A national postal operator moves parcels in wheelless steel racks between sorting lines. Staff now shift them with pallet trucks, through aisles too narrow for forklifts. The operator is tendering for a driverless vehicle that finds its way by laser, without floor markings. It drives beneath a rack, lifts it, carries it and sets it down.

The vehicles work indoors in dry halls among people on foot. Anyone at either side must be able to stop one. A raised rack must stay up if power fails. The vehicle docks and charges by itself. Site fitters must be able to change a worn drive wheel with the vehicle on stands, without opening its body.

The racks, ramps and floors exist and won't change. Each rack has a flat underside.

The maker is a small-series sheet-metal and machine shop. It has no moulds for large covers, and edges that no machine can reach are finished by hand.

| Need | Target or limit |
|---|---|
| Volume | 200 a year |
| Payload | 500 kg, its centre up to 100 mm off the vehicle's middle and 1,000 mm above the floor |
| Rack underside | 460 mm above the floor |
| Rack raised off the floor | at least 30 mm, within 6 s |
| Width, between rack legs | at most 850 mm |
| Length, in the charging bay | at most 900 mm |
| Turning circle, empty | at most 1,250 mm |
| Speed, laden, level | at least 1.1 m/s |
| Ramps | 5% |
| Uneven floor | one wheel 8 mm above or below its neighbour |
| Supply and duty | 48 V class; 8 h shift, moving two thirds of the time, half of that laden |
| Own mass | at most 200 kg |
| Safety standard | ISO 3691-4 |

---

**What the rack and the ramp ask**

The payload weighs 500 × 9.81 = 4.9 kN. With about 42 kg of lifting table, the lift must raise 5.3 kN. I allow 190 kg for the robot, so 690 kg moves. On the 5% ramp that takes 340 N for the slope and about 135 N for rolling. Speeding up at 0.5 m/s² adds 345 N, so the wheels must give about 820 N.

The tipping case is a load 100 mm aft and 1,000 mm high.

**Turning within 1,250 mm**

A steered wheel in the nose, with fixed rear wheels 278 mm behind the middle, would sweep a circle of about 1,490 mm. Two separately driven wheels turn the robot about a point between them. With their axle 48 mm behind the middle, the front corners sweep 1,110 mm. Four swivel castors carry the ends.

**Keeping the drive wheels on the floor**

Fixed wheels would hang over an 8 mm hollow. Springs need a fixed preload. At a grip of 0.6, 820 N asks for 1,365 N on the two wheels. An empty robot weighs 1,865 N, so its castors would keep only 500 N.

I use rockers instead. Each is a 20 mm S355 plate with a drive wheel ahead of its pivot and a castor behind. With the castor trailing, the wheel takes 111/255 = 44% of the pivot's load, so grip grows with payload. I estimate 330 N on each wheel empty and 950 N with a centred load. A forward thrust of 820 N acts at the floor, 90 mm below the pivots, and takes 820 × 90/255 = 290 N off the pair. That leaves (1,900 − 290) × 0.6 = 970 N of grip.

The front castors hang on a beam with its own pivot. The body therefore stands on three points, and a twisted floor doesn't unload a drive wheel. Polyurethane buffers end the travel at 3° on the rockers and 1.5° on the beam.

The rockers' pivots lie 92 mm behind the rearmost load. The load alone would tip at 9.81 × 92/910 = 1.0 m/s². The robot's own weight raises that to about 1.5. The spring brakes give 2 × 1.5 × 35/0.14/690 = 1.1 m/s².

**Wheel drive**

A 3,000 rpm servo, a 35:1 hub reducer and a 280 mm wheel give 1.25 m/s. Steady climbing needs 475/2 × 0.14 = 33 N m at each wheel, against 41 rated. Speeding up on the ramp needs 57, against a peak of 110. The reducer is rated at 120 N m, and its own bearings carry the wheel.

The wheel rim is sand-cast iron with 2° of draft, turned where it fits. The polyurethane tyre is moulded onto it.

**One screw and four posts**

A scissor lift closed to 10° would need 5.3/tan 10° = 30 kN from its actuator. An upright ball screw needs 5.3 kN. With a 5 mm lead and 90% efficiency that is about 4.7 N m at the screw, or 0.24 N m at the motor through 20:1, before gear losses. The motor gives 1.27 N m, and its driver is limited to protect the screw and belt.

The servo and its reducer are 218 mm long, and only 89 mm lies between the deck and the chassis foot. They stand beside the screw and drive it by a 2:1 toothed belt under the deck. The table rises at about 12 mm/s.

A ball screw runs back under load. The motor's spring brake holds it, but only through the belt, and with a broken belt the table would run down. So the screw's lower end has a spring brake of its own. The load turns the screw with up to 5,300 × 0.005/(2π) = 4.2 N m, and this brake holds 8. It stands on the belt cover, so the table must be down before that cover comes off. Its screws are tightened last, once its toothed disc has set it true to the screw.

Four 30 mm hardened posts take offset loads, each in two bronze bushes 130 mm apart. If the whole load rests on one pair of pads, each bush sees 4,905 × 0.296/(4 × 0.13) = 2.8 kN, against 12 kN allowed. Each guide's foot floats by 0.75 mm. The lift frame itself sets the feet, which are then tightened and pinned.

The top plate is 16 mm aluminium at 22 kg. In steel it would weigh 63 kg and take the robot past 200 kg. Rubber-faced pads grip the rack.

**A welded box under everything**

The chassis has an 8 mm deck, a 2 mm floor, and 4 mm webs and rim, all laser-cut S235. At this volume slotted webs locate each other for welding without a large jig. The slots halve the long webs to 43 mm. With the load forward and the front castors swung ahead by reversing, the webs alone see 3.3 kN × 139 mm/2.5 cm³ = about 180 MPa there, before the deck, rim and welds help. S235 yields at 235 MPa, but ramps and hard starts add load, and fatigue at the welded slots isn't shown. Both must be worked out for the whole section before release, and the webs thickened if they fall short. Seats for the lift are milled after welding, in one clamping.

**A shell without moulds**

The shell is 1.5 mm steel, rolled, bent and welded, and lifts off in one piece. Steel would shut in the radio, so the antennas sit under turned ABS domes at its sides. A skirt under the table hangs inside the shell and ends 3 mm above its edge when raised, so no hand reaches into the body. The lowered plate's underside lies only 2 mm above that edge, and a plate as wide as the shell would pinch a finger laid there. So the plate ends over the skirt's sheet, 5 mm inside the shell. Below full height only the skirt's smooth wall slides past the finger, behind a slit of 4 mm. At full height the skirt's lower edge hangs 3 mm above the shell's, and a fingertip pressed in under it can still be nipped as the table comes down. That must be cured before release: a 50 mm stroke would still lift the rack 34 mm, and the same 59 mm skirt would then end 7 mm below the shell's edge.

**Seeing and stopping**

The lidar looks out of a slot across the nose, with a view of about 195°. A second safety scanner covers the rear. Safety edges run round both ends, and a stop button sits in each side. All report to a safety relay that removes the motors' torque and drops the brakes, whatever the controller does. I estimate 0.75 m to stop laden on the level and 1.4 m down the ramp, so the front field is 1.9 m long. Reverse is held to 0.2 m/s.

**Power and cables**

A 51.2 V, 30 Ah pack holds 1,536 Wh. The shift's estimated mean of 160 W uses 1,280 Wh. The pack slides out through a rear door. Rear contacts charge it and stay dead until a contactor closes.

Power and signal leads cross the deck in two troughs. The wheel motors' cables hang in loops long enough to lower a drive unit.

**Bought parts**

Servos, reducers, ball screw and its brake, bearings, castors, battery, scanners, drivers, switchgear and safety edges are bought.

**Assembly and wheel change**

1. Weld, machine and coat the chassis.
2. Fit the screw, lift motor and belt, close the belt cover with the screw's brake on it, then set the guides.
3. Bolt the front axle and drive units up from below.
4. Fit the electrics, then lower the shell over them.
5. Lower the table into its guides and bolt it to the nut through the battery doorway.
6. Slide in the battery.

For a wheel change, four posts under the deck take jacks and stands. With the robot 300 mm up, a whole drive unit comes down on four screws.

**Check against the brief**

- Payload of 500 kg: lift, guides and wheel drive are sized for it; the long webs' strength is to be worked out, and tipping with the worst offset to be tested.
- Rack at 460 mm: met; the pads stand at 444 mm lowered and 504 mm raised, which lifts the rack 44 mm.
- Lift time: 5 s by calculation; met.
- Width 750 mm, length 792 mm, turning circle 1,110 mm: met.
- Speed: met, 1.25 m/s.
- 5% ramp: motor torque is enough; grip to be tested, above all in reverse with the load forward.
- Uneven floor: met, 9.4 mm at the worst castor position, with both front ones swung inward.
- 48 V class: met. 8 h shift: to be tested. Always laden and moving, I expect 5 h.
- Mass: about 190 kg from drawn volumes and listed part weights, too near the 200 kg limit to call met; to be weighed, and the deck or table lightened if it runs over.
- Rack held without power: met, even with a broken belt. The screw's own brake shuts when the power goes, and holds 8 N m against 4.2.
- Stop from either side, wheel change on stands: met.
- Laser guidance, docking and charging by itself: the scanner and contacts are there; to be tested.
- 200 a year: the processes suit it; hand-brushing the rim's and shell's edges is the labour I accept.
- ISO 3691-4: to be tested, once the open hazards named here are closed.

Other trade-offs and two more open hazards remain. The rockers' pivots lie far back for stability, which puts less weight on the drive wheels, so laden stops are longer. A belt that breaks while the lift runs, with both its brakes open, still drops the table by up to 60 mm. This is the first hazard: the screw needs a sensor of its own that drops its brake when it outruns the motor. The slit round the table lies open to falling dust. At the rear corners the safety edge leads the shell by only 16 mm, and a laden stop in reverse takes 40, so the scanner is the real protection there. This is the second: its field must be shown to cover the corners in every mode, or the edge must deepen there too. The rear edge deepens between the corners and must be moulded to order by its supplier.

design.py (build123d, millimetres) builds the pieces and their assembly, and ends with product, the parts list, where each made piece names the folder of its shop programs. Part 1 of 4:

FILE: design.py
"""Laser SLAM lifting AGV for 500 kg: two driven wheels on rockers, a swinging front axle, four castors and a ball screw lift.

The nose points to -x, so the robot's left is -y. Heights are measured from the floor, with the table lowered.
"""

import math

from build123d import *


SIDES = (-1, 1)  # left, right


def corners(x, y):
    return [(a * x, b * y) for a in SIDES for b in SIDES]


def bolt_circle(d, count, start=0):
    return [(d / 2 * math.cos(math.radians(start + 360 * k / count)), d / 2 * math.sin(math.radians(start + 360 * k / count))) for k in range(count)]


UP, DOWN, FORE, AFT = (0, 0, 1), (0, 0, -1), (-1, 0, 0), (1, 0, 0)
ON = (Align.CENTER, Align.CENTER, Align.MIN)
CLEAR = {3: 3.4, 4: 4.5, 5: 5.5, 6: 6.6, 8: 9, 10: 11, 12: 13.5}  # ISO 273 clearance holes
PITCH = {3: 0.5, 4: 0.7, 5: 0.8, 6: 1, 8: 1.25, 10: 1.5, 12: 1.75}  # ISO coarse threads
LEAD_IN = 0.5
EDGE_BREAK = 0.3  # cut edges that a hand meets are broken so far

# Top plate and pads
PLATE_L, PLATE_W, PLATE_T = 719, 701, 16  # it ends over the middle of the skirt's sheet, so that it can't pinch a finger on the shell's edge
PLATE_R, PLATE_EDGE = 23.5, 2
PLATE_TOP = 430
PLATE_Z = PLATE_TOP - PLATE_T
PAD_D, PAD_H, PAD_EDGE = 58, 14, 1
PAD_X, PAD_Y = 296, 292
PAD_RECESS_D, PAD_RECESS, FACING_D, FACING_T = 54, 2, 53.5, 3  # a rubber facing grips the rack with a friction of 0.6; the hardest stop asks 0.3
PAD_BODY_H = PAD_H - FACING_T + PAD_RECESS

# Shell
SHELL_FRONT, SHELL_REAR, SHELL_Y, SHELL_R = -372, 360, 357, 30
SHELL_MIDDLE = (SHELL_FRONT + SHELL_REAR) / 2
SHELL_LOW, SHELL_HIGH = 79, 412
SHELL_T = 1.5
SLOT_BACK, SLOT_FLOOR, SLOT_TOP = -223, 237, 351
NOSE_TOP, NOSE_CHAMFER, NOSE_BLEND = 213, 24, 5  # where the chamfer under the slot starts, its width and its upper radius
WELL_FRONT, WELL_W, WELL_R = -303, 96, 5  # opening round the lidar
LIDAR_X, LIDAR_D, LIDAR_FOOT_D = -272, 56, 48
LIDAR_BODY_H, LIDAR_WINDOW_H = 22, 50
DOME_X, DOME_Z, DOME_D, DOME_H, DOME_EDGE = -125, 296, 90, 18, 2  # antenna domes
STOP_X, STOP_Z, POCKET_W, POCKET_DEEP = 309, 328, 36, 9  # stop buttons in their pockets
STOP_HEAD_D, STOP_RISE = 30, 17

# Sills and bumpers; their sections are given outward from the chassis rim and up from the floor
RIM_INSET = 6.5  # the chassis rim lies so far inside the shell
GAP_FRONT, GAP_REAR = -118, 239  # the bumpers leave the wheels free
SILL_LOW, SILL_TOP = 62, 94
GROOVE_DEEP, GROOVE_LOW, GROOVE_HIGH = 4, 68, 74
SILL_TONGUE, SILL_PLAY = 3, 0.5  # the tongue stands 2 behind the foot of the shell
BUMPER_LOW, BUMPER_OUT, BUMPER_NOSE = 43, RIM_INSET + 16, 4
BUMPER_WALL, BUMPER_SWITCH_D = 2, 3  # the switching chamber lies right behind the nose
REAR_BUMPER_OUT = RIM_INSET + 44  # it leads the shell by 44, the charging contacts by 33 and the rear scanner by 9
REAR_BUMPER_Y, REAR_BUMPER_RAMP_Y = 265, 320  # half widths of its deep part, and of where it has run out into the corners
EDGE_RAIL_H, EDGE_RAIL_DEEP, EDGE_RAIL_T, EDGE_RAIL_MOUTH, BUMPER_BARB = 14, 6, 1.2, 7.6, 0.6  # the C-rail that the bumpers clip into
EDGE_RAIL_Z = (BUMPER_LOW + SILL_LOW) / 2

# Drive wheels
AXLE_X, WHEEL_D, WHEEL_W, WHEEL_Y = 48, 280, 50, 315
AXLE_Z = WHEEL_D / 2
TYRE_EDGE = 3
GROUND_CLEARANCE = 39

# Shell fittings
LEDGE_Z, LEDGE_Y, LEDGE_FRONT = SLOT_TOP, 312, SLOT_BACK + 3  # the shell stands on its posts by a ledge at each side
LINER_LOW = NOSE_TOP - 8
OPENING_Y, HATCH_Y = 268, 294  # half widths of the rear opening and its hatch
HATCH_SCREWS = [(s * 282, z) for s in SIDES for z in (150, 245, 340)]
DOORWAY, DOOR = (-136, 136, 94, 354), (-158, 158, 84, 366)  # y from, to; z from, to
DOOR_SCREWS = [(s * 148, z) for s in SIDES for z in (150, 340)]
VENT_L, VENT_W, VENT_PITCH, VENT_COUNT, VENT_Z = 80, 5, (100, 14), (2, 6), 290
CLINCH_HOLE, CLINCH_D, CLINCH_H, CLINCH_SHANK = {4: 5.4, 5: 6.4}, {4: 7.9, 5: 8.7}, 2, 0.9  # self-clinching nuts
POCKET_WALL, POCKET_FLOOR = 3, 2
POCKET_R = 2.5  # the cutter's corner
PANEL_HOLE, PANEL_THREAD, PANEL_PITCH = 22.3, 22, 1.5  # IEC 60947-5-1 panel fittings
PANEL_THREAD_L, PANEL_DEEP, PANEL_NUT_AF, PANEL_NUT_T = 12, 40, 27, 3
STOP_TRAVEL, STOP_COLLAR_H, STOP_STEM_D = 4, 3, 16
MAIN_SWITCH_AT, INLET_AT, SPEAKER_AT = (-190, 322), (-244, 322), (200, 282)  # on the hatch: y, z
START_AT, LAMP_AT, RELEASE_AT, SOCKET_AT = (178, 333), (212, 333), (246, 333), (251, 290)
FITTINGS = [START_AT, LAMP_AT, RELEASE_AT, SOCKET_AT, INLET_AT]
JACK_D, JACK_L, COAX_D, COAX_L = 12, 8, 6.4, 20  # the M12 plug on a stop button, the SMA socket on an antenna
SPEAKER_W, SPEAKER_HOLES, SPEAKER_DEEP, GRILLE_D, GRILLE_PITCH = 66, 54, 26, 4, 8
DOME_WALL, ANTENNA_BASE_T, ANTENNA_D, ANTENNA_T = 3, 4, 60, 6
ANTENNA_SEAT_D = DOME_D - 2 * DOME_WALL
ANTENNA_BASE_D = ANTENNA_SEAT_D - 0.1
STEM_L, STEM_BORE = 12, 12
SHELL_POSTS = [(x, s) for x in (-192, 225) for s in SIDES]
SHELL_POST_Y, SHELL_POST_W, SHELL_POST_T, SHELL_POST_FLANGE = 308, 40, 3, 28
SHELL_POST_PITCH, SHELL_POST_REACH = 22, 18  # its screws: apart, and from the upright
SILL_SCREW_Z, SILL_END_SCREW_Y = 86, 200
FRONT_SILL_SCREW_X, SIDE_SILL_SCREW_PITCH, REAR_SILL_SCREW_X = -150, 260, 270
EDGE_SCREW_Y, EDGE_SCREW_X = (-290, -120, 120, 290), {"front": (-310, -140), "rear": (262,)}
EDGE_LEAD_X, EDGE_LEAD_D = {"front": GAP_FRONT - 8, "rear": GAP_REAR + 8}, 6  # each edge has its lead at its right end and its resistor at the left one

# Chassis: a welded box of deck, floor, webs and rim
FLOOR_T, WEB_T, RIM_T, DECK_T = 2, 4, 4, 8
DECK_Z = 128
DECK_TOP = DECK_Z + DECK_T
RIM_FRONT, RIM_REAR, RIM_Y = SHELL_FRONT + RIM_INSET, SHELL_REAR - RIM_INSET, SHELL_Y - RIM_INSET
WEB_Z = GROUND_CLEARANCE + FLOOR_T
WEB_H = DECK_Z - WEB_Z
LONG_WEB_Y, CROSS_WEBS, CROSS_WEB_L = 95, (-176, 151), 490
REAR_WEB_X, REAR_WEB_L = 233, 430  # with the second cross web it flanks the swing arms' brackets
LONG_WEB_FRONT, LONG_WEB_TIP, LONG_WEB_TAPER, NOSE_WEB_L, NOSE_WEB_TIP = -274, 40, 70, 54, 15  # the front axle swings between the long webs and the nose webs
WELD_GAP = 0.2
WEB_WINDOW, WEB_SLOT = 50, WEB_T + 2 * WELD_GAP
LONG_WEB_WINDOWS, CROSS_WEB_WINDOWS, REAR_WEB_WINDOWS = (192, 310), (-200, -135, 135, 200), (-145, 145)  # none round the belt
FLOOR_FRONT, FLOOR_Y = -180, 130  # the floor leaves the front axle and the drive units free to come out downward
SEAT_DEEP = 1.5  # the seats of the lift's guides and housing are milled into the welded deck
WHEEL_NOTCH, RING_NOTCH, HEAD_NOTCH, MOTOR_NOTCH = (148, 284), (82, 258), (54, 248), (40, 108)  # half length, and inner edge
DECK_WINDOW = 245, 330, -70, 70  # under the battery
CABLE_HOLE_D, CABLE_HOLE_AT, GROMMET_WALL = 25, (322, 118), 2  # the charging contacts' wires
LEAD_HOLE_D, LEAD_GROMMET_WALL, LEAD_HOLES = 12, 1, [(EDGE_LEAD_X["front"], 333), (238, 333), (0, -75)]  # the leads of the safety edges and of the screw's brake
JACK_POST_W, JACK_POST_WALL = 25, 3  # for a toe jack, and for the spigot of a stand
JACK_POSTS = [(x, s * (RIM_Y - RIM_T - JACK_POST_W / 2)) for x in (-176, 213) for s in SIDES]
EYES = [(x, s * y) for x, y in ((-150, 262), (112, 178)) for s in SIDES]  # each ring is turned toward the middle; the slings rise through the open top once the table is out
EYE_BOLT_D, EYE_BOLT_PITCH, EYE_BOLT_L, EYE_BOLT_COLLAR, EYE_BOLT_E = 10, 1.5, 17, 25, 8  # DIN 580 M10
EYE_BOLT_OUTER, EYE_BOLT_INNER, EYE_BOLT_H, EYE_NUT_T = 45, 25, 45, 8.4
BELT_WINDOW, BELT_COVER, BELT_COVER_T = (-172, 58, -58, 58), (FLOOR_FRONT, 78, -78, 78), 2
BELT_COVER_SCREWS = [(x, s * 68) for x in (-150, 38) for s in SIDES]

# Castors: the front pair under the front axle, the rear pair under the swing arms
FRONT_CASTOR_X, FRONT_CASTOR_Y, REAR_CASTOR_X = -290, 204, 278
CASTOR_D, CASTOR_TRAIL, CASTOR_H = 75, 25, 102
CASTOR_W, CASTOR_AXLE = 35, 12
CASTOR_PLATE, CASTOR_HOLES, CASTOR_T = (85, 100), corners(30, 40), 4
CASTOR_RACE_D, CASTOR_RACE_H, CASTOR_HUB = 70, 12, 38

# Servo motor with the 60 mm flange
SERVO_W, SERVO_L, SERVO_FLANGE_T = 60, 140, 8
SERVO_PILOT, SERVO_PILOT_H, SERVO_SHAFT, SERVO_SHAFT_L = 50, 3, 14, 30
SERVO_HOLES = bolt_circle(70, 4, 45)
SERVO_OUTLETS, SERVO_OUTLET_H = (26, 108), 10  # power and brake, encoder: behind the flange
ROTOR_D, ROTOR_Z, SERVO_TAP = 32, (-76, -16), 12
SUN_HUB_D, SUN_HUB_L, SUN_D, SUN_BEARING_D, SUN_BEARING_Z = 26, 35, 12, 34, (18, 26)  # a reducer's input
KEY_L, KEYS = 20, {14: (5, 3, 2.3), 20: (6, 3.5, 2.8)}  # DIN 6885 by shaft: width, depth in the shaft, depth in the hub

# Hub reducer and wheel; lengths run outward from the swing arm's outer face
WHEEL_RATIO = 35
HUB_PILOT, HUB_NECK = 90, 26
HUB_FLANGE_D, HUB_FLANGE_T, HUB_SPINDLE_D, HUB_SPINDLE_L = 140, 14, 100, 48
HUB_RING_D, HUB_RING_T, HUB_D, HUB_END = 150, 12, 120, 56
HUB_SCREWS = bolt_circle(115, 4, 45)
WHEEL_PCD = 136
WHEEL_SCREWS, WHEEL_JACKS = bolt_circle(WHEEL_PCD, 8), bolt_circle(WHEEL_PCD, 2, 22.5)
TYRE_T = 8
WHEEL_RIM_D = WHEEL_D - 2 * TYRE_T
RIM_WALL, RIM_WEB, RIM_BOSS_T, RIM_BOSS_D, RIM_BOSS_RAMP, RIM_DRAFT, RIM_FILLET = 6, 7, 10, 154, 2, 2, 5

# Swing arm: a rocker between a drive wheel and a rear castor, which puts 44% of its pivot's load on the wheel
ARM_Y, ARM_T, ARM_RING_D, ARM_FILLET = 272, 20, 144, 10
ARM_IN, ARM_OUT = ARM_Y - ARM_T / 2, ARM_Y + ARM_T / 2
HUB_SEAT = WHEEL_Y - RIM_BOSS_T / 2 - ARM_OUT
PIVOT_X, PIVOT_Z = 192, 90  # the body tips backward about this line, which lies 92 behind the hindmost load
ARM_SWING = 3  # degrees each way: the drive wheel stands 11 mm above or below its castors
CASTOR_SEAT_T, CASTOR_SEAT_FRONT, CASTOR_SEAT_SLOT = 10, 47, 14  # its inner edge, and the end of its slot, from the castor's axis
CHEEK_L, CHEEK_TOE = 11, 3  # two cheeks run on from that edge at 45 degrees, and end the welds where the arm is deep
NOSE_X, NOSE_LOW, NOSE_HIGH = -82, 84, 104  # the arm's front end
ARM_BELLY_Z, ARM_BACK_Z = AXLE_Z - ARM_RING_D / 2, 121
TAIL_BELLY, TAIL_THROAT, TAIL_BACK, TAIL_FILLET = 68, 49, 38, 10  # where the edges turn toward a castor's seat, from the castor's axis
# Front axle: a beam on a third pivot, so that the body stands on three points and a twisted floor takes no load off a drive wheel
AXLE_SWING, AXLE_BELLY_Z = 1.5, 58  # degrees each way: one castor stands 11 mm above the other
STOP_BUFFER_D, STOP_BUFFER_TIP, STOP_BUFFER_H, STOP_BUFFER_STUD, STOP_BUFFER_PLATE = 40, 36, 10, DECK_T, 2  # 3 MPa at most, with the whole laden robot on two wheels
STOP_BUFFERS = [(x, s * y) for s in SIDES for x, y in ((-58, 264), (289, ARM_Y))] + [(FRONT_CASTOR_X, s * 212) for s in SIDES]  # under the deck, over each arm's nose and each castor
STUD_RELIEF = 13  # in the control tray, over a stud that ends flush with the deck
BUSH_BORE, BUSH_OD, BUSH_L, BUSH_FLANGE, BUSH_WALL = 30, 34, 26, 42, 2  # ISO 3547 flanged bush
PIN_D, PIN_COLLAR_D, PIN_COLLAR_T, PIN_TIP, PIN_FILLET = BUSH_BORE - 0.03, 44, 6, 6, 0.8
PIN_SEAT_D, PIN_SPIGOT_D, PIN_SPIGOT_L, PIN_TAP = 25, 25.03, ARM_T - 1, 27  # pressed into the arm and drawn tight
PIN_GROOVE_D, PIN_GROOVE_W, PIN_CLIP_T, PIN_SHIM_T, PIN_END_PLAY = 28.6, 1.6, 1.5, 1, 0.3  # DIN 471, DIN 988
PIN_WASHER_D, PIN_WASHER_T = 35, 5  # DIN 6340
BRACKET_L, BRACKET_W, BRACKET_H, BRACKET_R = 66, 80, 62, 8
BRACKET_RELIEF_D, BRACKET_RELIEF = 26, 2  # in the middle of its seat, for the tip of a guide's screw
BRACKET_OFFSET = ARM_T / 2 + PIN_COLLAR_T + BUSH_WALL + BRACKET_W / 2  # from the middle of the arm or axle
BRACKET_Y, AXLE_BRACKET_X = ARM_Y - BRACKET_OFFSET, FRONT_CASTOR_X + BRACKET_OFFSET
BRACKET_SCREWS, BRACKET_DOWELS = corners(24, 26), [(0, s * 30) for s in SIDES]
DOWEL_D, DOWEL_L, DOWEL_IN, DOWEL_DEEP = 6, 16, 10, 11
PIN_GRIP = PIN_COLLAR_T + BRACKET_W + 2 * BUSH_WALL + PIN_SHIM_T + PIN_END_PLAY  # from the arm to the groove
GUARD_L, GUARD_Y, GUARD_W, GUARD_H, GUARD_T = 304, 244, 105, 156, 1.5  # the wheel guard; its inner wall stands at GUARD_Y
GUARD_ARCH, GUARD_FOOT_X, GUARD_FOOT_W, GUARD_FOOT_L = (80, 48), 66, 24, 22  # the arch over the motor, and the feet beside it

# Lift: ball screw 32 x 5 with a DIN 69051 nut
STROKE, OVERRUN = 60, 0.5  # the hard stops lie so far past each end
PAYLOAD = 500  # kg, with its centre within 100 of the pads' middle and 1000 above the floor at most
# With it 100 aft and that high, the front castors lift at 1.5 m/s2. The drivers' ramps are 0.5 m/s2, a 5% slope adds 0.5, and the spring brakes give 1.1 in reverse.
LIFT_RATIO = 10
SCREW_D, SCREW_LEAD, SCREW_JOURNAL, SCREW_END_D = 32, 5, 25, 20
SCREW_THREAD_L, SCREW_THREAD_PITCH, SCREW_END_L = 18, 1.5, 52  # its end carries the pulley and the brake's hub
NUT_Z, NUT_D, NUT_L, NUT_FLANGE_D, NUT_FLANGE_T, NUT_FLATS = 300, 50, 40, 80, 12, 62
NUT_SCREWS = [p for k, p in enumerate(bolt_circle(65, 8)) if k % 4 != 2]
SCREW_TOP = NUT_Z + NUT_L + STROKE + OVERRUN
END_STOP_D, END_STOP_T = 44, 10
BEARING_OD, BEARING_W, BEARING_SHOULDER = 52, 15, 44  # 7205
HOUSING_FLANGE_D, HOUSING_FLANGE_T, HOUSING_D, HOUSING_FLOOR, HOUSING_SEAT_D = 114, 12, 78, 7.5, 116
HOUSING_PILOT, HOUSING_PILOT_D, HOUSING_PILOT_H = 52, 51.96, 5
CAP_T, CAP_SPIGOT, CAP_NIP, CAP_COUNTERBORE = 8, 2, 0.5, (10, 6)
CAP_SPIGOT_D, CAP_BORE = BEARING_OD - 0.1, SCREW_D + 2
HOUSING_H = HOUSING_FLOOR + 2 * BEARING_W + CAP_SPIGOT - CAP_NIP
HOUSING_SCREWS, CAP_SCREWS = bolt_circle(98, 4), bolt_circle(66, 4, 45)  # both sets go in from below
SEAT_Z = DECK_TOP - SEAT_DEEP
BEARING_Z = SEAT_Z + HOUSING_FLOOR
SCREW_Z = BEARING_Z + 2 * BEARING_W  # its shoulder
SCREW_FOOT = -2 * BEARING_W - SCREW_THREAD_L - SCREW_END_L  # from its shoulder
LOCK_NUT_D, LOCK_NUT_T = 38, 10.5
BELT_PITCH, BELT_W, BELT_BACK, BELT_LAND, BELT_CENTRES = 5, 15, 1.168, 0.572, 133.63  # HTD 5M with 90 teeth
MOTOR_TEETH, SCREW_TEETH = 24, 48
PULLEY_L, PULLEY_HUB_L, PULLEY_FLANGE_T, PULLEY_GROOVE, PULLEY_HUB_WALL, SET_SCREW_L = 28, 8, 1.5, 2.16, 8, 5
END_WASHER_D, END_WASHER_T, SHAFT_TAP = 28, 3, 12.5  # under each pulley, screwed into the DIN 332 centre hole of its shaft
BIG_PULLEY_Z = BEARING_Z - SCREW_THREAD_L - PULLEY_L
BELT_Z = BIG_PULLEY_Z + (PULLEY_L + PULLEY_HUB_L) / 2
SMALL_PULLEY_Z = BELT_Z + (PULLEY_L + PULLEY_HUB_L) / 2
SCREW_KEY_Z, MOTOR_KEY_Z = BIG_PULLEY_Z + PULLEY_L / 2, SMALL_PULLEY_Z - KEY_L / 2
BRAKE_D, BRAKE_H, BRAKE_HUB_D, BRAKE_HUB_L = 102, 48, 36, 25  # the screw's own brake stands on the belt cover; it holds 8 N m, and the load asks 4.2
BRAKE_SCREWS, BRAKE_TAP = bolt_circle(84, 4, 45), 10
BRAKE_HUB_Z = BIG_PULLEY_Z - BRAKE_HUB_L
SCREW_KEYS = SCREW_KEY_Z, BRAKE_HUB_Z + BRAKE_HUB_L / 2
MOTOR_PLATE_W, MOTOR_PLATE_T, MOTOR_HOLE_D = 90, 6, 63
BELT_TAKE_UP, BELT_SLACK = 2, 8  # the lift motor slides so far out, to tension the belt, and in, to free it
MOTOR_PLATE_SCREWS = corners(28, 38)
GEARBOX_D, GEARBOX_L, GEARBOX_NECK, GEARBOX_PILOT, GEARBOX_SHAFT_L = 60, 78, 50, 40, 38
CARRIER_D, CARRIER_Z, SUN_TIP = 40, (16, 28), 20
GEARBOX_SCREWS = bolt_circle(52, 4)
GEARBOX_Z = DECK_TOP + MOTOR_PLATE_T

# Lift guides and frame
POST_X, POST_Y, POST_D, POST_L = 170, 180, 30, 258
POSTS = corners(POST_X, POST_Y)
POST_FIT, POST_TAP = 0.02, 20
GUIDE_BUSH_D, GUIDE_BUSH_L, GUIDE_BUSH_PITCH = 38, 30, 130  # each bears 12 kN; 500 kg on one pair of pads asks 2.8
GUIDE_BUSH_BORE = POST_D + 0.08  # once pressed in: one mandrel is pushed through both bushes of a sleeve, and sizes them in line
SLEEVE_D, SLEEVE_BORE, SLEEVE_RELIEF, SLEEVE_SPIGOT, SLEEVE_SPIGOT_L, SLEEVE_VENT = 48, 36, 39, 45, 6, (3, 20)
FOOT_L, FOOT_W, FOOT_T, FOOT_R, FOOT_SEAT_PLAY = 68, 84, 8, 10, 2
FOOT_SCREWS, FOOT_HOLE = corners(26, 30), 7.5  # each foot floats by 0.75 until it is set to its post and pinned
FOOT_PINS, FOOT_PIN_D, FOOT_PIN_L, FOOT_PIN_WALL = [(0, s * 34) for s in SIDES], 5, 14, 1  # ISO 8752
BUFFER_T, BUFFER_BORE = 4, 33
CHANNEL_H, CHANNEL_W, CHANNEL_T = 50, 38, 5
FRAME_Z = PLATE_Z - CHANNEL_H
SLEEVE_Z = SEAT_Z + FOOT_T
SLEEVE_TOP = FRAME_Z - OVERRUN - BUFFER_T
SLEEVE_L = SLEEVE_TOP - SLEEVE_Z
LOWER_BUSH_TOP = SLEEVE_L - GUIDE_BUSH_PITCH
POST_BLOCK_W, POST_SOCKET, POST_COUNTERBORE = 50, 32, (15, 9)
CROSS_CHANNEL_X, SIDE_CHANNEL_Y = 45, POST_Y - CHANNEL_W / 2  # their backs
CROSS_SCREW_Y, SIDE_SCREW_X, DRIVER_HOLE = 100, 110, 14
FLANGE_LINE = (CHANNEL_W + CHANNEL_T) / 2  # screws in a channel's flange, from its back
PLATE_SCREWS = corners(CROSS_CHANNEL_X + FLANGE_LINE, CROSS_SCREW_Y) + corners(SIDE_SCREW_X, SIDE_CHANNEL_Y + FLANGE_LINE)
PLATE_TAP, PAD_COUNTERBORE = 14, (11, 7)
BLOCK_L, BLOCK_W, BLOCK_NECK_H, BLOCK_PLAY, BLOCK_BORE = 124, 76, 44, 0.5, 49.5
BLOCK_H, BLOCK_SEAT = FRAME_Z - NUT_Z, NUT_L + 2
BLOCK_TAP, BLOCK_SCREW_Y, BLOCK_SCREW_Z = 20, 24, 35  # under the skirt, so that a driver reaches them through the doorway
FRAME_LUG_T, FRAME_LUG_H = 8, 42
LUG_RELIEF_H, LUG_RELIEF = 16, 1  # its root is set back, so that the cutter of its face stays clear of the channel
SKIRT_T, SKIRT_GAP, SKIRT_H, SKIRT_FLANGE, SKIRT_SEAM = 2, 4, STROKE - 1, 22, 1  # hangs inside the shell, and shuts the gap under the raised plate
SKIRT_INSET = SHELL_T + SKIRT_GAP
SKIRT_X, SKIRT_Y = (SHELL_REAR - SHELL_FRONT) / 2 - SKIRT_INSET - SKIRT_T / 2, SHELL_Y - SKIRT_INSET - SKIRT_T / 2  # its middle, from the shell's
SKIRT_LINE, SKIRT_TAP = 14, 11
SKIRT_SCREWS = [(x, SKIRT_Y - SKIRT_LINE) for x in (-280, 0, 280)] + [(s * (SKIRT_X - SKIRT_LINE), 60) for s in SIDES]
SKIRT_PLACES = [(SHELL_MIDDLE + s * x, s * y) for s in SIDES for x, y in SKIRT_SCREWS]
FLAG_L, FLAG_H, FLAG_T, FLAG_Z, FLAG_SCREW_X, FLAG_TAP = 44, 14, 6, 10, 15, 11
SENSOR_D, SENSOR_L, SENSOR_GAP = 12, 50, 2
SENSOR_Y = BLOCK_W / 2 + FLAG_T + SENSOR_GAP
SENSOR_LAP = 2  # each switch trips so far before its end of the stroke; the encoder counts the rest
SENSOR_Z = (NUT_Z + FLAG_Z - FLAG_H / 2 + SENSOR_LAP, NUT_Z + FLAG_Z + STROKE + FLAG_H / 2 - SENSOR_LAP)
MAST_Y, MAST_W, MAST_T, MAST_FOOT, MAST_SLOT = 66, 44, 4, 32, 8
MAST_SCREWS = [(s * 12, MAST_Y + 22) for s in SIDES]

# Battery and electrics
BATTERY_L, BATTERY_W, BATTERY_H = 260, 200, 212
BATTERY_X = RIM_REAR - BATTERY_L / 2
BATTERY_PLUG, PLUG_BAY = (-75, 150), (34, 50, 80)  # y and height of its socket, which faces the door; the bay round it: deep, wide, high
GRIP_L, GRIP_W, GRIP_DEEP, GRIP_BAR, GRIP_Y = 120, 70, 40, 14, 16  # sunk handles, to draw it and to carry it
HOOP_X, HOOP_W, HOOP_T, HOOP_PLAY, FOOT_OUT, FOOT_LINE = 225, 50, 3, 1.5, 24, 15  # a sheet bracket's foot, and its screws, from the upright
HOOP_Y = BATTERY_W / 2 + HOOP_PLAY + HOOP_T / 2
HOOP_SCREWS = [(HOOP_X + u, v) for u, v in corners(15, HOOP_Y + FOOT_LINE)]
HOOP_TOP = DECK_TOP + BATTERY_H + HOOP_PLAY + HOOP_T
DUCT_L, DUCT_W, DUCT_H, DUCT_T, DUCT_MOUTH = 190, 40, 20, 1.5, 10
BATTERY_STOP_W, BATTERY_STOP_H, BATTERY_STOP_T = 120, 40, 3
BATTERY_STOP_X = RIM_REAR - BATTERY_L - BATTERY_STOP_T / 2
BATTERY_STOP_SCREWS = [(BATTERY_STOP_X - FOOT_LINE, s * 40) for s in SIDES]
RETAINER_Y, RETAINER_LOW, RETAINER_HIGH, RETAINER_T = 90, 100, 200, 4
RETAINER_SCREWS = [(s * 79, 114) for s in SIDES]
CHARGE_Z, CHARGE_L, CHARGE_H, CHARGE_T, CHARGE_R = 111, 130, 30, 14, 4
CHARGE_SCREW_Y, CHARGE_COUNTERBORE, CHARGE_WINDOW = 54, (8, 6), (88, 20)  # the window in the rim passes nuts and lugs
CONTACT_Y, CONTACT_D, CONTACT_T, CONTACT_SINK, CONTACT_STUD, CONTACT_THREAD = 22, 22, 6, 3, 31, 23
CONTACT_NUT_T, LUG_W, LUG_T, LUG_REACH, LUG_TUBE = 5.2, 10, 1.7, 18, 5.5
CONTACT_SEAT_D = CONTACT_D + 0.5
RAIL_X, RAIL_Y, RAIL_L, RAIL_SCREW_PITCH = 292, 231, 212, 190
RAIL_W, RAIL_H, RAIL_BACK, RAIL_T = 35, 7.5, 27, 1  # EN 60715
RAIL_SCREWS = [(RAIL_X, s * RAIL_Y + k * RAIL_SCREW_PITCH / 2) for s in SIDES for k in SIDES]
FUSE, CONTACTOR, CONVERTER, SAFETY_RELAY = (80, 18, 64), (78, 45, 80), (90, 40, 100), (96, 45, 106)  # along x, along the rail, high
PRECHARGE, SOCKET, BRANCH_FUSE = (78, 18, 64), (90, 34, 44), (64, 8, 40)
POWER_SOCKET_Y, FUSE_Y, PRECHARGE_Y, DRIVE_CONTACTOR_Y = -146, -215.5, -281.5, (-249, -314)  # the low branch fuses leave a hand room beside the plug
CONVERTER_FUSE_Y, *DRIVER_FUSE_Y = [-168.5 - k * (BRANCH_FUSE[1] + 0.2) for k in range(4)]
CHARGE_CONTACTOR_Y, SAFETY_RELAY_Y, SIGNAL_SOCKET_Y, CONVERTER_Y = 149, 195, 254, 312
PLUG, PLUG_NOSE, PLUG_KEY, PLUG_BARB = (44, 32, 26), (36, 24, 12), 6, 0.5  # the hatch's two plugs and the battery's
RESISTOR_AT, RESISTOR, RESISTOR_EAR, RESISTOR_EAR_T = (-330, -190), (40, 140, 20), 12, 2
RESISTOR_SCREWS = [(RESISTOR_AT[0], RESISTOR_AT[1] + s * (RESISTOR[1] + RESISTOR_EAR) / 2) for s in SIDES]
TERMINAL_STEP, TERMINAL_X = 14, 32
DRIVER_L, DRIVER_H, DRIVER_T, DRIVER_PAD_T, DRIVER_EAR = 118, 72, 26, 0.5, 3.5
DRIVER_PLUGS, DRIVER_PLUG_H, DRIVER_SCREW_X = {"supply": -38, "motor": -19, "encoder": 0, "can": 19, "safety": 38}, 8, 54
STAND_L, STAND_H, STAND_T, STAND_SCREW_X, DRIVER_Z = 124, 84, 3, 40, 46
STANDS = [(-60, -196, -1), (-60, 196, 1), (-98, -71, 1)]  # left, right, lift: x, y, and the way that the foot points
STAND_SCREWS = [(x + k * STAND_SCREW_X, y + s * FOOT_LINE) for x, y, s in STANDS for k in SIDES]
TROUGH_X, TROUGH_Y, TROUGH_W, TROUGH_Z, TROUGH_H, TROUGH_T = (-120, 98), 120, 36, 196, 20, 1.5
TROUGH_LEG_W, TIE_X, TIE_W, TIE_T = 24, (-95, -20, 70), 3.6, 1.2
TROUGH_SCREWS = [(x + k * FOOT_LINE, s * TROUGH_Y) for x, k in zip(TROUGH_X, SIDES) for s in SIDES]
TRAY, TRAY_T = (-356, -240, 94, 334), 3
TRAY_SCREWS = [(x, y) for x in (-348, -246) for y in (104, 186)]
CONTROLLER_AT, CONTROLLER, CONTROLLER_EAR = (-305, 256), (84, 120, 44), 10
CONTROLLER_SCREWS = [(CONTROLLER_AT[0] + u, CONTROLLER_AT[1] + v) for u, v in corners(24, CONTROLLER[1] / 2 + CONTROLLER_EAR / 2)]
CONTROLLER_PORTS = {name: -52 + 13 * k for k, name in enumerate(("board", "lidar", "supply", "relay", "speaker", "service", "drivers", "left antenna", "right antenna"))}
CONTROLLER_PORT_Z = 26
BOARD_AT, BOARD_L, BOARD_W, BOARD_T, BOARD_STANDOFF, STANDOFF_D = (-296, 140), 90, 76, 1.6, 10, 4.2
BOARD_R, BOARD_HOLE = 3, 3.2
BOARD_SCREWS = corners(BOARD_L / 2 - 5, BOARD_W / 2 - 5)
BOARD_PLUGS = {"supply": (-24, 31), "can": (-4, 31), "stop": (22, 31), "upper": (38, 8), "lower": (38, -8), "charge": (20, -31), "lamp": (-2, -31)}
BOARD_Z = DECK_TOP + BOARD_STANDOFF
LIDAR_Z = SLOT_FLOOR - 2
LIDAR_SCREWS, LIDAR_CABLE_HOLE = bolt_circle(36, 4, 45), 16
BRIDGE_X, BRIDGE_Y, BRIDGE_T = (-312, -226), 57, 2
BRIDGE_SCREWS = [(x + k * 16, s * (BRIDGE_Y + FOOT_LINE)) for x, k in zip(BRIDGE_X, (1, -1)) for s in SIDES]

# Rear scanner: it looks out through the hatch, 190 above the floor, and guards the whole width in reverse
SCANNER_AT, SCANNER_W, SCANNER_H, SCANNER_WINDOW_D, SCANNER_WINDOW_H = (370, 197), 50, 34, 44, 32
SCANNER_SCREWS, SCANNER_TAP, SCANNER_JACK = [(x, s * 18) for x in (-2, 18) for s in SIDES], 8, (-18, 17)  # its socket: x, and height
SHELF_T, SHELF_FOOT, SHELF_SCREWS = 4, (-48, -17, -48, 48), [(-25, s * 39) for s in SIDES]  # about the scanner's axis
SCANNER_Z = DECK_TOP + SHELF_T
SCANNER_PORT = (SCANNER_AT[1] - SCANNER_W / 2 - 3, SCANNER_AT[1] + SCANNER_W / 2 + 3, DECK_TOP - 5, SCANNER_Z + SCANNER_H + SCANNER_WINDOW_H + 3)  # in the hatch

# Holes in the deck; the tapped ones by thread
FOOT_PLACES, FOOT_PIN_PLACES = ([(x + u, y + v) for x, y in POSTS for u, v in holes] for holes in (FOOT_SCREWS, FOOT_PINS))
BRACKET_PLACES, DOWEL_PLACES = ([(PIVOT_X + u, s * BRACKET_Y + v) for s in SIDES for u, v in holes] + [(AXLE_BRACKET_X - v, u) for u, v in holes] for holes in (BRACKET_SCREWS, BRACKET_DOWELS))
SHELF_PLACES = [(SCANNER_AT[0] + u, SCANNER_AT[1] + v) for u, v in SHELF_SCREWS]
GUARD_SCREWS = [(AXLE_X + k * GUARD_FOOT_X, s * (GUARD_Y - FOOT_LINE)) for s in SIDES for k in SIDES]
MOTOR_PLATE_PLACES = [(u - BELT_CENTRES, v) for u, v in MOTOR_PLATE_SCREWS]
SHELL_POST_PLACES, LEDGE_SCREWS = ([(x + k * SHELL_POST_PITCH / 2, s * (SHELL_POST_Y + way * SHELL_POST_REACH)) for x, s in SHELL_POSTS for k in SIDES] for way in SIDES)
DECK_TAPS = {8: BRACKET_PLACES + STOP_BUFFERS, 6: FOOT_PLACES, 4: CONTROLLER_SCREWS + RESISTOR_SCREWS,
             5: SHELL_POST_PLACES + MAST_SCREWS + HOOP_SCREWS + BATTERY_STOP_SCREWS + RAIL_SCREWS + STAND_SCREWS + TROUGH_SCREWS + TRAY_SCREWS + BRIDGE_SCREWS + GUARD_SCREWS + SHELF_PLACES}

# Screws of the sills and of the bumpers' rails: place on the rim's outer face, and the way out
SILL_SCREWS = {
    "front": [((RIM_FRONT, s * SILL_END_SCREW_Y, SILL_SCREW_Z), FORE) for s in SIDES] + [((FRONT_SILL_SCREW_X, s * RIM_Y, SILL_SCREW_Z), (0, s, 0)) for s in SIDES],
    "rear": [((RIM_REAR, s * SILL_END_SCREW_Y, SILL_SCREW_Z), AFT) for s in SIDES] + [((REAR_SILL_SCREW_X, s * RIM_Y, SILL_SCREW_Z), (0, s, 0)) for s in SIDES],
    "side": [(((GAP_FRONT + GAP_REAR + k * SIDE_SILL_SCREW_PITCH) / 2, s * RIM_Y, SILL_SCREW_Z), (0, s, 0)) for s in SIDES for k in SIDES]}
SILL_TAPS = [place for places in SILL_SCREWS.values() for place in places]
EDGE_SCREWS = {which: [((end, y, EDGE_RAIL_Z), out) for y in EDGE_SCREW_Y] + [((x, s * RIM_Y, EDGE_RAIL_Z), (0, s, 0)) for s in SIDES for x in EDGE_SCREW_X[which]]
               for which, end, out in (("front", RIM_FRONT, FORE), ("rear", RIM_REAR, AFT))}
EDGE_TAPS = EDGE_SCREWS["front"] + EDGE_SCREWS["rear"]
EDGE_LEADS = {which: ((x, RIM_Y, EDGE_RAIL_Z), (0, 1, 0)) for which, x in EDGE_LEAD_X.items()}
RIM_TAPS = {3: SILL_TAPS + EDGE_TAPS, 4: [((RIM_REAR, y, z), AFT) for y, z in RETAINER_SCREWS + [(s * CHARGE_SCREW_Y, CHARGE_Z) for s in SIDES]]}
COUNTERSINK = {3: 6.8, 8: 18}  # ISO 10642 heads
WASHER_T = 1.6  # ISO 7089 M6


# Sketches and features that several pieces share


def outline(inset):
    """The shell's plan, drawn in by inset."""
    with BuildSketch(mode=Mode.PRIVATE) as plan:
        with Locations((SHELL_MIDDLE, 0)):
            RectangleRounded(SHELL_REAR - SHELL_FRONT - 2 * inset, 2 * (SHELL_Y - inset), SHELL_R - inset)
    return plan.sketch


def patch(x0, x1, y0, y1, radius=0):
    """A rectangle between its four edges."""
    with BuildSketch(mode=Mode.PRIVATE) as shape:
        with Locations(((x0 + x1) / 2, (y0 + y1) / 2)):
            RectangleRounded(abs(x1 - x0), abs(y1 - y0), radius) if radius else Rectangle(abs(x1 - x0), abs(y1 - y0))
    return shape.sketch


def discs(d, places):
    with BuildSketch(mode=Mode.PRIVATE) as shape:
        with Locations(*places):
            Circle(d / 2)
    return shape.sketch


def polygon(points, radii=None):
    """A closed polygon; radii rounds the corners whose numbers it names."""
    with BuildSketch(mode=Mode.PRIVATE) as shape:
        with BuildLine():
            Polyline(*points, close=True)
        make_face()
        for k, radius in (radii or {}).items():
            fillet(shape.vertices().sort_by_distance((*points[k], 0))[0], radius)
    return shape.sketch


def bent(points, t):
    """The section of a sheet t thick whose middle runs through points; the inside radius of each bend is t."""
    with BuildSketch(mode=Mode.PRIVATE) as sheet:
        with BuildLine() as middle:
            FilletPolyline(*points, radius=1.5 * t)
        trace(middle.line, line_width=t)
    return sheet.sketch


def facing(at, way, x=None):
    """A place whose z points along way."""
    return Plane(origin=at, x_dir=x, z_dir=way).location


def turned(points, radii=None):
    """A solid of revolution about z, from its outline of (radius, z)."""
    with BuildPart(mode=Mode.PRIVATE) as body:
        with BuildSketch(Plane.XZ):
            add(polygon(points, radii))
        revolve(axis=Axis.Z)
    return body.part


def rod(d, z0, z1, places=((0, 0),)):
    """Cylinders along z."""
    with BuildPart(mode=Mode.PRIVATE) as body:
        with Locations(*[(x, y, min(z0, z1)) for x, y in places]):
            Cylinder(d / 2, abs(z1 - z0), align=ON)
    return body.part


def run_round(shape, end, tip):
    """The section swept along the rim's face at x = end, round both corners and on to x = tip."""
    way = math.copysign(1, end)
    with BuildPart(mode=Mode.PRIVATE) as run:
        with BuildLine() as path:
            FilletPolyline((tip, -way * RIM_Y), (end, -way * RIM_Y), (end, way * RIM_Y), (tip, way * RIM_Y), radius=SHELL_R - RIM_INSET)
        with BuildSketch(Plane(origin=(tip, -way * RIM_Y, 0), x_dir=(0, -way, 0), z_dir=(-way, 0, 0))):
            add(shape)
        sweep(path=path.line)
    return run.part


# Top plate and shell


def make_top_plate():
    with BuildPart() as plate:
        with BuildSketch():
            with Locations((SHELL_MIDDLE, 0)):
                RectangleRounded(PLATE_L, PLATE_W, PLATE_R)
        extrude(amount=PLATE_T)
        fillet(plate.faces().sort_by(Axis.Z)[-1].edges(), PLATE_EDGE)
        chamfer(plate.faces().sort_by(Axis.Z)[0].edges(), EDGE_BREAK)
        with Locations(*[facing((x, y, 0), DOWN) for x, y in corners(PAD_X, PAD_Y)]):  # the pads' screws
            CounterBoreHole(CLEAR[6] / 2, PAD_COUNTERBORE[0] / 2, PAD_COUNTERBORE[1], PLATE_T)
        add(rod(6, 0, PLATE_TAP, PLATE_SCREWS) + rod(4, 0, SKIRT_TAP, SKIRT_PLACES), mode=Mode.SUBTRACT)  # tapped from below
    return plate.part


def make_table_skirt():
    """One half, about the shell's middle; it hangs from z = 0 by a flange on each straight."""
    t, straight = SKIRT_T, SHELL_R - SKIRT_INSET + 2

    def flange(out):
        return bent([(out, -3 * t), (out, -t / 2), (out - math.copysign(SKIRT_FLANGE, out), -t / 2)], t)

    with BuildPart() as skirt:
        with BuildSketch(Plane.XY.offset(-SKIRT_H)):
            with Locations((-SHELL_MIDDLE, 0)):
                add(outline(SKIRT_INSET))
                add(outline(SKIRT_INSET + t), mode=Mode.SUBTRACT)
            add(patch(-PLATE_L, PLATE_L, SKIRT_SEAM / 2, PLATE_W), mode=Mode.INTERSECT)
        extrude(amount=SKIRT_H - 2 * t)
        extrude(Plane.YZ * flange(SKIRT_Y), amount=SKIRT_X - straight, both=True)
        for s in SIDES:
            extrude(Plane.XZ.offset(-SKIRT_SEAM / 2) * flange(s * SKIRT_X), amount=SKIRT_Y - straight, dir=(0, 1, 0))
        add(rod(CLEAR[4], -t, 0, SKIRT_SCREWS), mode=Mode.SUBTRACT)
    return skirt.part


def make_pad():
    with BuildPart() as pad:
        Cylinder(PAD_D / 2, PAD_BODY_H, align=ON)
        chamfer(pad.edges().filter_by(GeomType.CIRCLE), PAD_EDGE)
        with Locations((0, 0, PAD_BODY_H)):
            CounterBoreHole(6 / 2, PAD_RECESS_D / 2, PAD_RECESS)  # tapped M6, under the facing's recess
    return pad.part


def make_pad_facing():
    with BuildPart() as disc:
        Cylinder(FACING_D / 2, FACING_T, align=ON)
    return disc.part

def make_shell_wall(brushed=True):
    with BuildPart() as wall:
        with BuildSketch(Plane.XY.offset(SHELL_LOW)):
            add(outline(0))
            add(outline(SHELL_T), mode=Mode.SUBTRACT)
            add(patch(0, PLATE_L, -OPENING_Y, OPENING_Y), mode=Mode.SUBTRACT)  # rear opening
        extrude(amount=SHELL_HIGH - SHELL_LOW)
        if brushed:  # its top, its foot and the rear opening
            ends = wall.faces().filter_by(Axis.Z) + wall.faces().filter_by(Axis.Y).filter_by(lambda f: abs(f.center().Y) < HATCH_Y)
            chamfer(ends.edges().filter_by(lambda e: e.length > 2 * SHELL_T), EDGE_BREAK)
        with BuildSketch(Plane.XZ):
            add(patch(-PLATE_L, SLOT_BACK, NOSE_TOP, SLOT_TOP))  # the lidar slot
            with Locations((STOP_X, STOP_Z)):
                RectangleRounded(POCKET_W, POCKET_W, POCKET_R)
            with Locations((DOME_X, DOME_Z)):
                Circle(PANEL_HOLE / 2)
        extrude(amount=PLATE_W, both=True, mode=Mode.SUBTRACT)
        if brushed:  # the outer edges of the brow, the slot's back and the stop pockets, once their welds are ground
            skin = Wire(outline(0).edges())
            cut = wall.edges(Select.LAST).filter_by(lambda e: NOSE_TOP < e.center().Z < SLOT_TOP + 1 and not e.is_closed)
            chamfer(cut.filter_by(lambda e: skin.distance_to((e.center().X, e.center().Y, 0)) < 0.01), EDGE_BREAK)
        with BuildSketch(Plane.XY.offset(SLOT_TOP)):  # the brow's butt weld on the right side, ground flush
            add(patch(SLOT_BACK - WELD_GAP, SLOT_BACK, 0, PLATE_W))
            if brushed:  # the seam's two lips, which the weld fills
                with Locations((SLOT_BACK - WELD_GAP / 2, SHELL_Y)):
                    RegularPolygon(WELD_GAP / 2 + EDGE_BREAK, 4)
        extrude(amount=SHELL_HIGH - SLOT_TOP, mode=Mode.SUBTRACT)
        with BuildSketch(Plane.YZ):
            add(discs(CLINCH_HOLE[5], HATCH_SCREWS))
        extrude(amount=PLATE_L, mode=Mode.SUBTRACT)
    return wall.part


def nose_form(inset):
    """The solid under the nose deck's skin (inset 0) or under its inner face; z = 0 is the foot of the chamfer."""
    rise = SLOT_FLOOR - NOSE_TOP
    slope = math.atan2(NOSE_CHAMFER, rise)
    with BuildPart(mode=Mode.PRIVATE) as form:
        extrude(outline(inset / math.cos(slope)), amount=rise - inset, taper=math.degrees(slope))
        fillet(form.faces().sort_by(Axis.Z)[-1].edges(), NOSE_BLEND - inset)
    return form.part


def make_nose_deck():
    with BuildPart() as deck:
        add(nose_form(0))
        add(nose_form(SHELL_T), mode=Mode.SUBTRACT)
        split(bisect_by=Plane.YZ.offset(SLOT_BACK), keep=Keep.BOTTOM)
        extrude(patch(WELL_FRONT, 0, -WELL_W / 2, WELL_W / 2, WELL_R), amount=SLOT_FLOOR - NOSE_TOP, mode=Mode.SUBTRACT)
    return deck.part


def make_slot_liner():
    """The slot's ceiling and back wall. The ceiling's outer edge, where it is welded to the shell, is left square"""
    half = SHELL_T / 2
    with BuildPart() as liner:
        with BuildSketch(Plane.XZ):
            add(bent([(SHELL_FRONT, SLOT_TOP + half), (SLOT_BACK + half, SLOT_TOP + half), (SLOT_BACK + half, LINER_LOW)], SHELL_T))
        extrude(amount=SHELL_Y, both=True)
        extrude(outline(SHELL_T + WELD_GAP / 2), amount=SHELL_HIGH, mode=Mode.INTERSECT)
    return liner.part


def make_shell_ledge():
    with BuildPart() as ledge:
        with BuildSketch():
            add(outline(SHELL_T + WELD_GAP / 2))
            add(patch(LEDGE_FRONT, PLATE_L, LEDGE_Y, PLATE_W), mode=Mode.INTERSECT)
            add(discs(CLEAR[6], [(x, y) for x, y in LEDGE_SCREWS if y > 0]), mode=Mode.SUBTRACT)  # a size larger, for the welded shell's scatter
        extrude(amount=SHELL_T / 2, both=True)
    return ledge.part


def make_stop_pocket():
    deep = POCKET_DEEP - SHELL_T
    with BuildPart() as pocket:
        with BuildSketch(Plane.XY.offset(-POCKET_FLOOR)):
            RectangleRounded(POCKET_W + 2 * POCKET_WALL, POCKET_W + 2 * POCKET_WALL, POCKET_WALL)
        extrude(amount=deep + POCKET_FLOOR)
        with BuildSketch():
            RectangleRounded(POCKET_W, POCKET_W, POCKET_R)
        extrude(amount=deep, mode=Mode.SUBTRACT)
        Hole(PANEL_HOLE / 2)
    return pocket.part


def make_rear_hatch():
    """Flat in y and z. It carries the wired fittings, whose harness ends in two plugs."""
    with BuildPart() as hatch:
        with BuildSketch():
            add(patch(-HATCH_Y, HATCH_Y, SHELL_LOW + 1, SHELL_HIGH - 1, 8))
            add(patch(*DOORWAY, 6), mode=Mode.SUBTRACT)
            add(patch(*SCANNER_PORT, 3), mode=Mode.SUBTRACT)
            add(discs(CLINCH_HOLE[5], DOOR_SCREWS), mode=Mode.SUBTRACT)
            with Locations(SPEAKER_AT):
                with GridLocations(GRILLE_PITCH, GRILLE_PITCH, 5, 5):
                    Circle(GRILLE_D / 2, mode=Mode.SUBTRACT)
                with GridLocations(SPEAKER_HOLES, SPEAKER_HOLES, 2, 2):
                    Circle(CLEAR[4] / 2, mode=Mode.SUBTRACT)
            add(discs(PANEL_HOLE, [MAIN_SWITCH_AT, *FITTINGS]), mode=Mode.SUBTRACT)
            add(discs(CLEAR[6], HATCH_SCREWS), mode=Mode.SUBTRACT)
        extrude(amount=SHELL_T)
    return hatch.part


def make_battery_door():
    """Flat in y and z; no cable hangs on it."""
    with BuildPart() as door:
        with BuildSketch():
            add(patch(*DOOR, 8))
            with Locations((0, CHARGE_Z)):
                RectangleRounded(CHARGE_L + 4, CHARGE_H + 4, 5, mode=Mode.SUBTRACT)
            with Locations((0, VENT_Z)), GridLocations(*VENT_PITCH, *VENT_COUNT):
                SlotOverall(VENT_L, VENT_W, mode=Mode.SUBTRACT)
            add(discs(CLEAR[6], DOOR_SCREWS), mode=Mode.SUBTRACT)
        extrude(amount=SHELL_T)
    return door.part


def make_shell_post():
    t, high = SHELL_POST_T, LEDGE_Z - DECK_TOP
    with BuildPart() as post:
        with BuildSketch(Plane.YZ):
            add(bent([(SHELL_POST_FLANGE, t / 2), (0, t / 2), (0, high - t / 2), (-SHELL_POST_FLANGE, high - t / 2)], t))
        extrude(amount=SHELL_POST_W / 2, both=True)
        add(rod(CLEAR[5], 0, t, [(k * SHELL_POST_PITCH / 2, SHELL_POST_REACH) for k in SIDES]), mode=Mode.SUBTRACT)
        add(rod(CLINCH_HOLE[5], high - t, high, [(k * SHELL_POST_PITCH / 2, -SHELL_POST_REACH) for k in SIDES]), mode=Mode.SUBTRACT)
    return post.part


def make_antenna_dome():
    with BuildPart() as dome:
        Cylinder(DOME_D / 2, DOME_H, align=ON)
        fillet(dome.edges().group_by(Axis.Z)[-1], DOME_EDGE)
        Cylinder(ANTENNA_SEAT_D / 2, ANTENNA_BASE_T, align=ON, mode=Mode.SUBTRACT)  # seat of the base
        Cylinder(ANTENNA_SEAT_D / 2 - 1, DOME_H - DOME_WALL, align=ON, mode=Mode.SUBTRACT)  # room for the antenna
    return dome.part


def make_antenna_base():
    with BuildPart() as base:
        Cylinder(ANTENNA_BASE_D / 2, ANTENNA_BASE_T, align=ON)
        add(rod(PANEL_THREAD, -STEM_L, 0))
        add(rod(PANEL_THREAD + 2, -SHELL_T, 0) - rod(PANEL_THREAD - 2, -SHELL_T, 0), mode=Mode.SUBTRACT)  # the thread's relief
        Hole(STEM_BORE / 2)
        chamfer(base.faces().sort_by(Axis.Z)[-1].outer_wire().edges(), LEAD_IN)
        chamfer(base.faces().sort_by(Axis.Z)[0].outer_wire().edges(), 1)
    return base.part


# Sills and bumpers


def sill_points(lip):
    floor, seat = RIM_INSET - GROOVE_DEEP, SHELL_LOW - SILL_PLAY
    foot = [(RIM_INSET, SILL_LOW), (RIM_INSET, GROOVE_LOW - GROOVE_DEEP), (floor, GROOVE_LOW)] if lip else [(floor, SILL_LOW)]
    return [(0, SILL_LOW), *foot, (floor, GROOVE_HIGH), (RIM_INSET, seat - 1), (RIM_INSET, seat), (SILL_TONGUE, seat), (SILL_TONGUE, SILL_TOP - 2), (SILL_TONGUE - 2, SILL_TOP), (0, SILL_TOP)]


def end_sill(which, end, tip):
    with BuildPart() as sill:
        add(run_round(polygon(sill_points(True)), end, tip))
        with Locations(*[facing(at, way) * Pos(0, 0, SILL_TONGUE) for at, way in SILL_SCREWS[which]]):
            CounterSinkHole(CLEAR[3] / 2, COUNTERSINK[3] / 2, SILL_TONGUE, 90)
    return sill.part


def make_front_sill():
    return end_sill("front", RIM_FRONT, GAP_FRONT)


def make_rear_sill():
    return end_sill("rear", RIM_REAR, GAP_REAR)


def make_side_sill():
    with BuildPart() as sill:
        with BuildSketch(Plane.YZ):
            add(polygon(sill_points(False)))
        extrude(amount=(GAP_REAR - GAP_FRONT) / 2 - SILL_PLAY, both=True)
        with Locations(*[facing((k * SIDE_SILL_SCREW_PITCH / 2, SILL_TONGUE, SILL_SCREW_Z), (0, 1, 0)) for k in SIDES]):
            CounterSinkHole(CLEAR[3] / 2, COUNTERSINK[3] / 2, SILL_TONGUE, 90)
    return sill.part


def edge_rail_points():
    """The C-rail's section, outward from the rim and up from the floor."""
    t, deep, half = EDGE_RAIL_T, EDGE_RAIL_DEEP, EDGE_RAIL_H / 2
    upper = [(0, half), (deep, half), (deep, EDGE_RAIL_MOUTH / 2), (deep - t, EDGE_RAIL_MOUTH / 2), (deep - t, half - t), (t, half - t)]
    return [(u, EDGE_RAIL_Z + z) for u, z in upper] + [(u, EDGE_RAIL_Z - z) for u, z in upper[::-1]]


def edge_rail(which, end, tip):
    with BuildPart() as rail:
        add(run_round(polygon(edge_rail_points()), end, tip))
        with Locations(*[facing(at, way) * Pos(0, 0, EDGE_RAIL_T) for at, way in EDGE_SCREWS[which]]):
            Hole(CLEAR[3] / 2, EDGE_RAIL_T)
        with Locations(facing(*EDGE_LEADS[which]) * Pos(0, 0, EDGE_RAIL_T)):
            Hole(EDGE_LEAD_D / 2, EDGE_RAIL_T)
    return rail.part


def make_front_edge_rail():
    return edge_rail("front", RIM_FRONT, GAP_FRONT)


def make_rear_edge_rail():
    return edge_rail("rear", RIM_REAR, GAP_REAR)


def bumper_section(out):
    """A safety edge that stands so far out; its lips cover the rail, and its barbed foot clips in."""
    lip, neck = EDGE_RAIL_DEEP - EDGE_RAIL_T, EDGE_RAIL_MOUTH / 2 - 0.1
    foot = [(EDGE_RAIL_DEEP, neck), (lip, neck), (lip, EDGE_RAIL_MOUTH / 2 + BUMPER_BARB), (lip - 3 * BUMPER_BARB, neck - BUMPER_BARB / 2)]
    with BuildSketch(mode=Mode.PRIVATE) as section:
        add(polygon([(0, BUMPER_LOW), (out, BUMPER_LOW), (out, BUMPER_LOW + BUMPER_NOSE), (out - BUMPER_OUT + RIM_INSET + 0.5, SILL_LOW), (0, SILL_LOW)], {2: BUMPER_NOSE}))
        add(patch(0, EDGE_RAIL_DEEP, EDGE_RAIL_Z - EDGE_RAIL_H / 2, EDGE_RAIL_Z + EDGE_RAIL_H / 2), mode=Mode.SUBTRACT)
        add(polygon([(u, EDGE_RAIL_Z + z) for u, z in foot] + [(u, EDGE_RAIL_Z - z) for u, z in foot[::-1]]))
    return section.sketch


def bumper_chambers(out):
    """The switching chamber in the nose, and the hollow behind it that takes the overtravel"""
    wall, back, front = BUMPER_WALL, EDGE_RAIL_DEEP + BUMPER_WALL, out - 2 * BUMPER_WALL - BUMPER_SWITCH_D
    low, high = BUMPER_LOW + wall, SILL_LOW - 2 * wall
    return discs(BUMPER_SWITCH_D, [(out - wall - BUMPER_SWITCH_D / 2, low + BUMPER_SWITCH_D / 2)]), polygon([(back, low), (front, low), (front, high - 7), (front - 7, high), (back, high)])


def make_front_bumper():
    with BuildPart() as edge:
        add(run_round(bumper_section(BUMPER_OUT), RIM_FRONT, GAP_FRONT))
        for chamber in bumper_chambers(BUMPER_OUT):
            add(run_round(chamber, RIM_FRONT, GAP_FRONT - BUMPER_WALL), mode=Mode.SUBTRACT)
    return edge.part


def rear_run(section, tip):
    """Round both rear corners and on to x = tip. Between the corners the section grows into the deep one"""
    stations = [(-REAR_BUMPER_RAMP_Y, BUMPER_OUT), (-REAR_BUMPER_Y, REAR_BUMPER_OUT), (REAR_BUMPER_Y, REAR_BUMPER_OUT), (REAR_BUMPER_RAMP_Y, BUMPER_OUT)]
    with BuildPart(mode=Mode.PRIVATE) as run:
        add(run_round(section(BUMPER_OUT), RIM_REAR, tip))
        extrude(patch(0, PLATE_L, -REAR_BUMPER_RAMP_Y, REAR_BUMPER_RAMP_Y), amount=SILL_TOP, mode=Mode.SUBTRACT)
        loft([Pos(RIM_REAR, y, 0) * (Plane.XZ * section(out)) for y, out in stations], ruled=True)
    return run.part


def make_rear_bumper():
    with BuildPart() as edge:
        add(rear_run(bumper_section, GAP_REAR))
        for k in range(2):
            add(rear_run(lambda out: bumper_chambers(out)[k], GAP_REAR + BUMPER_WALL), mode=Mode.SUBTRACT)
    return edge.part


# Chassis


def make_chassis_rim(brushed=True):
    with BuildPart() as rim:
        with BuildSketch(Plane.XY.offset(GROUND_CLEARANCE)):
            add(outline(RIM_INSET))
            add(outline(RIM_INSET + RIM_T), mode=Mode.SUBTRACT)
            add(patch(-PLATE_L, 0, -WELD_GAP, WELD_GAP), mode=Mode.SUBTRACT)  # the welded seam
        extrude(amount=DECK_Z - GROUND_CLEARANCE)
        if brushed:  # both edges of its foot
            chamfer(rim.edges().group_by(Axis.Z)[0].filter_by(lambda e: e.length > 2 * RIM_T), EDGE_BREAK)
        with Locations(*[facing(at, way) for at, way in EDGE_LEADS.values()]):  # the bumpers' leads
            Hole(EDGE_LEAD_D / 2, RIM_T)
        with BuildSketch(Plane.YZ):  # behind the charging block
            with Locations((0, CHARGE_Z)):
                RectangleRounded(*CHARGE_WINDOW, RIM_T)
        extrude(amount=PLATE_L, mode=Mode.SUBTRACT)
        for d, places in RIM_TAPS.items():
            with Locations(*[facing(at, way) for at, way in places]):
                Hole(d / 2, RIM_T)
    return rim.part


def foot_seat():
    return patch(-FOOT_L / 2 - FOOT_SEAT_PLAY, FOOT_L / 2 + FOOT_SEAT_PLAY, -FOOT_W / 2 - FOOT_SEAT_PLAY, FOOT_W / 2 + FOOT_SEAT_PLAY, FOOT_R + FOOT_SEAT_PLAY)
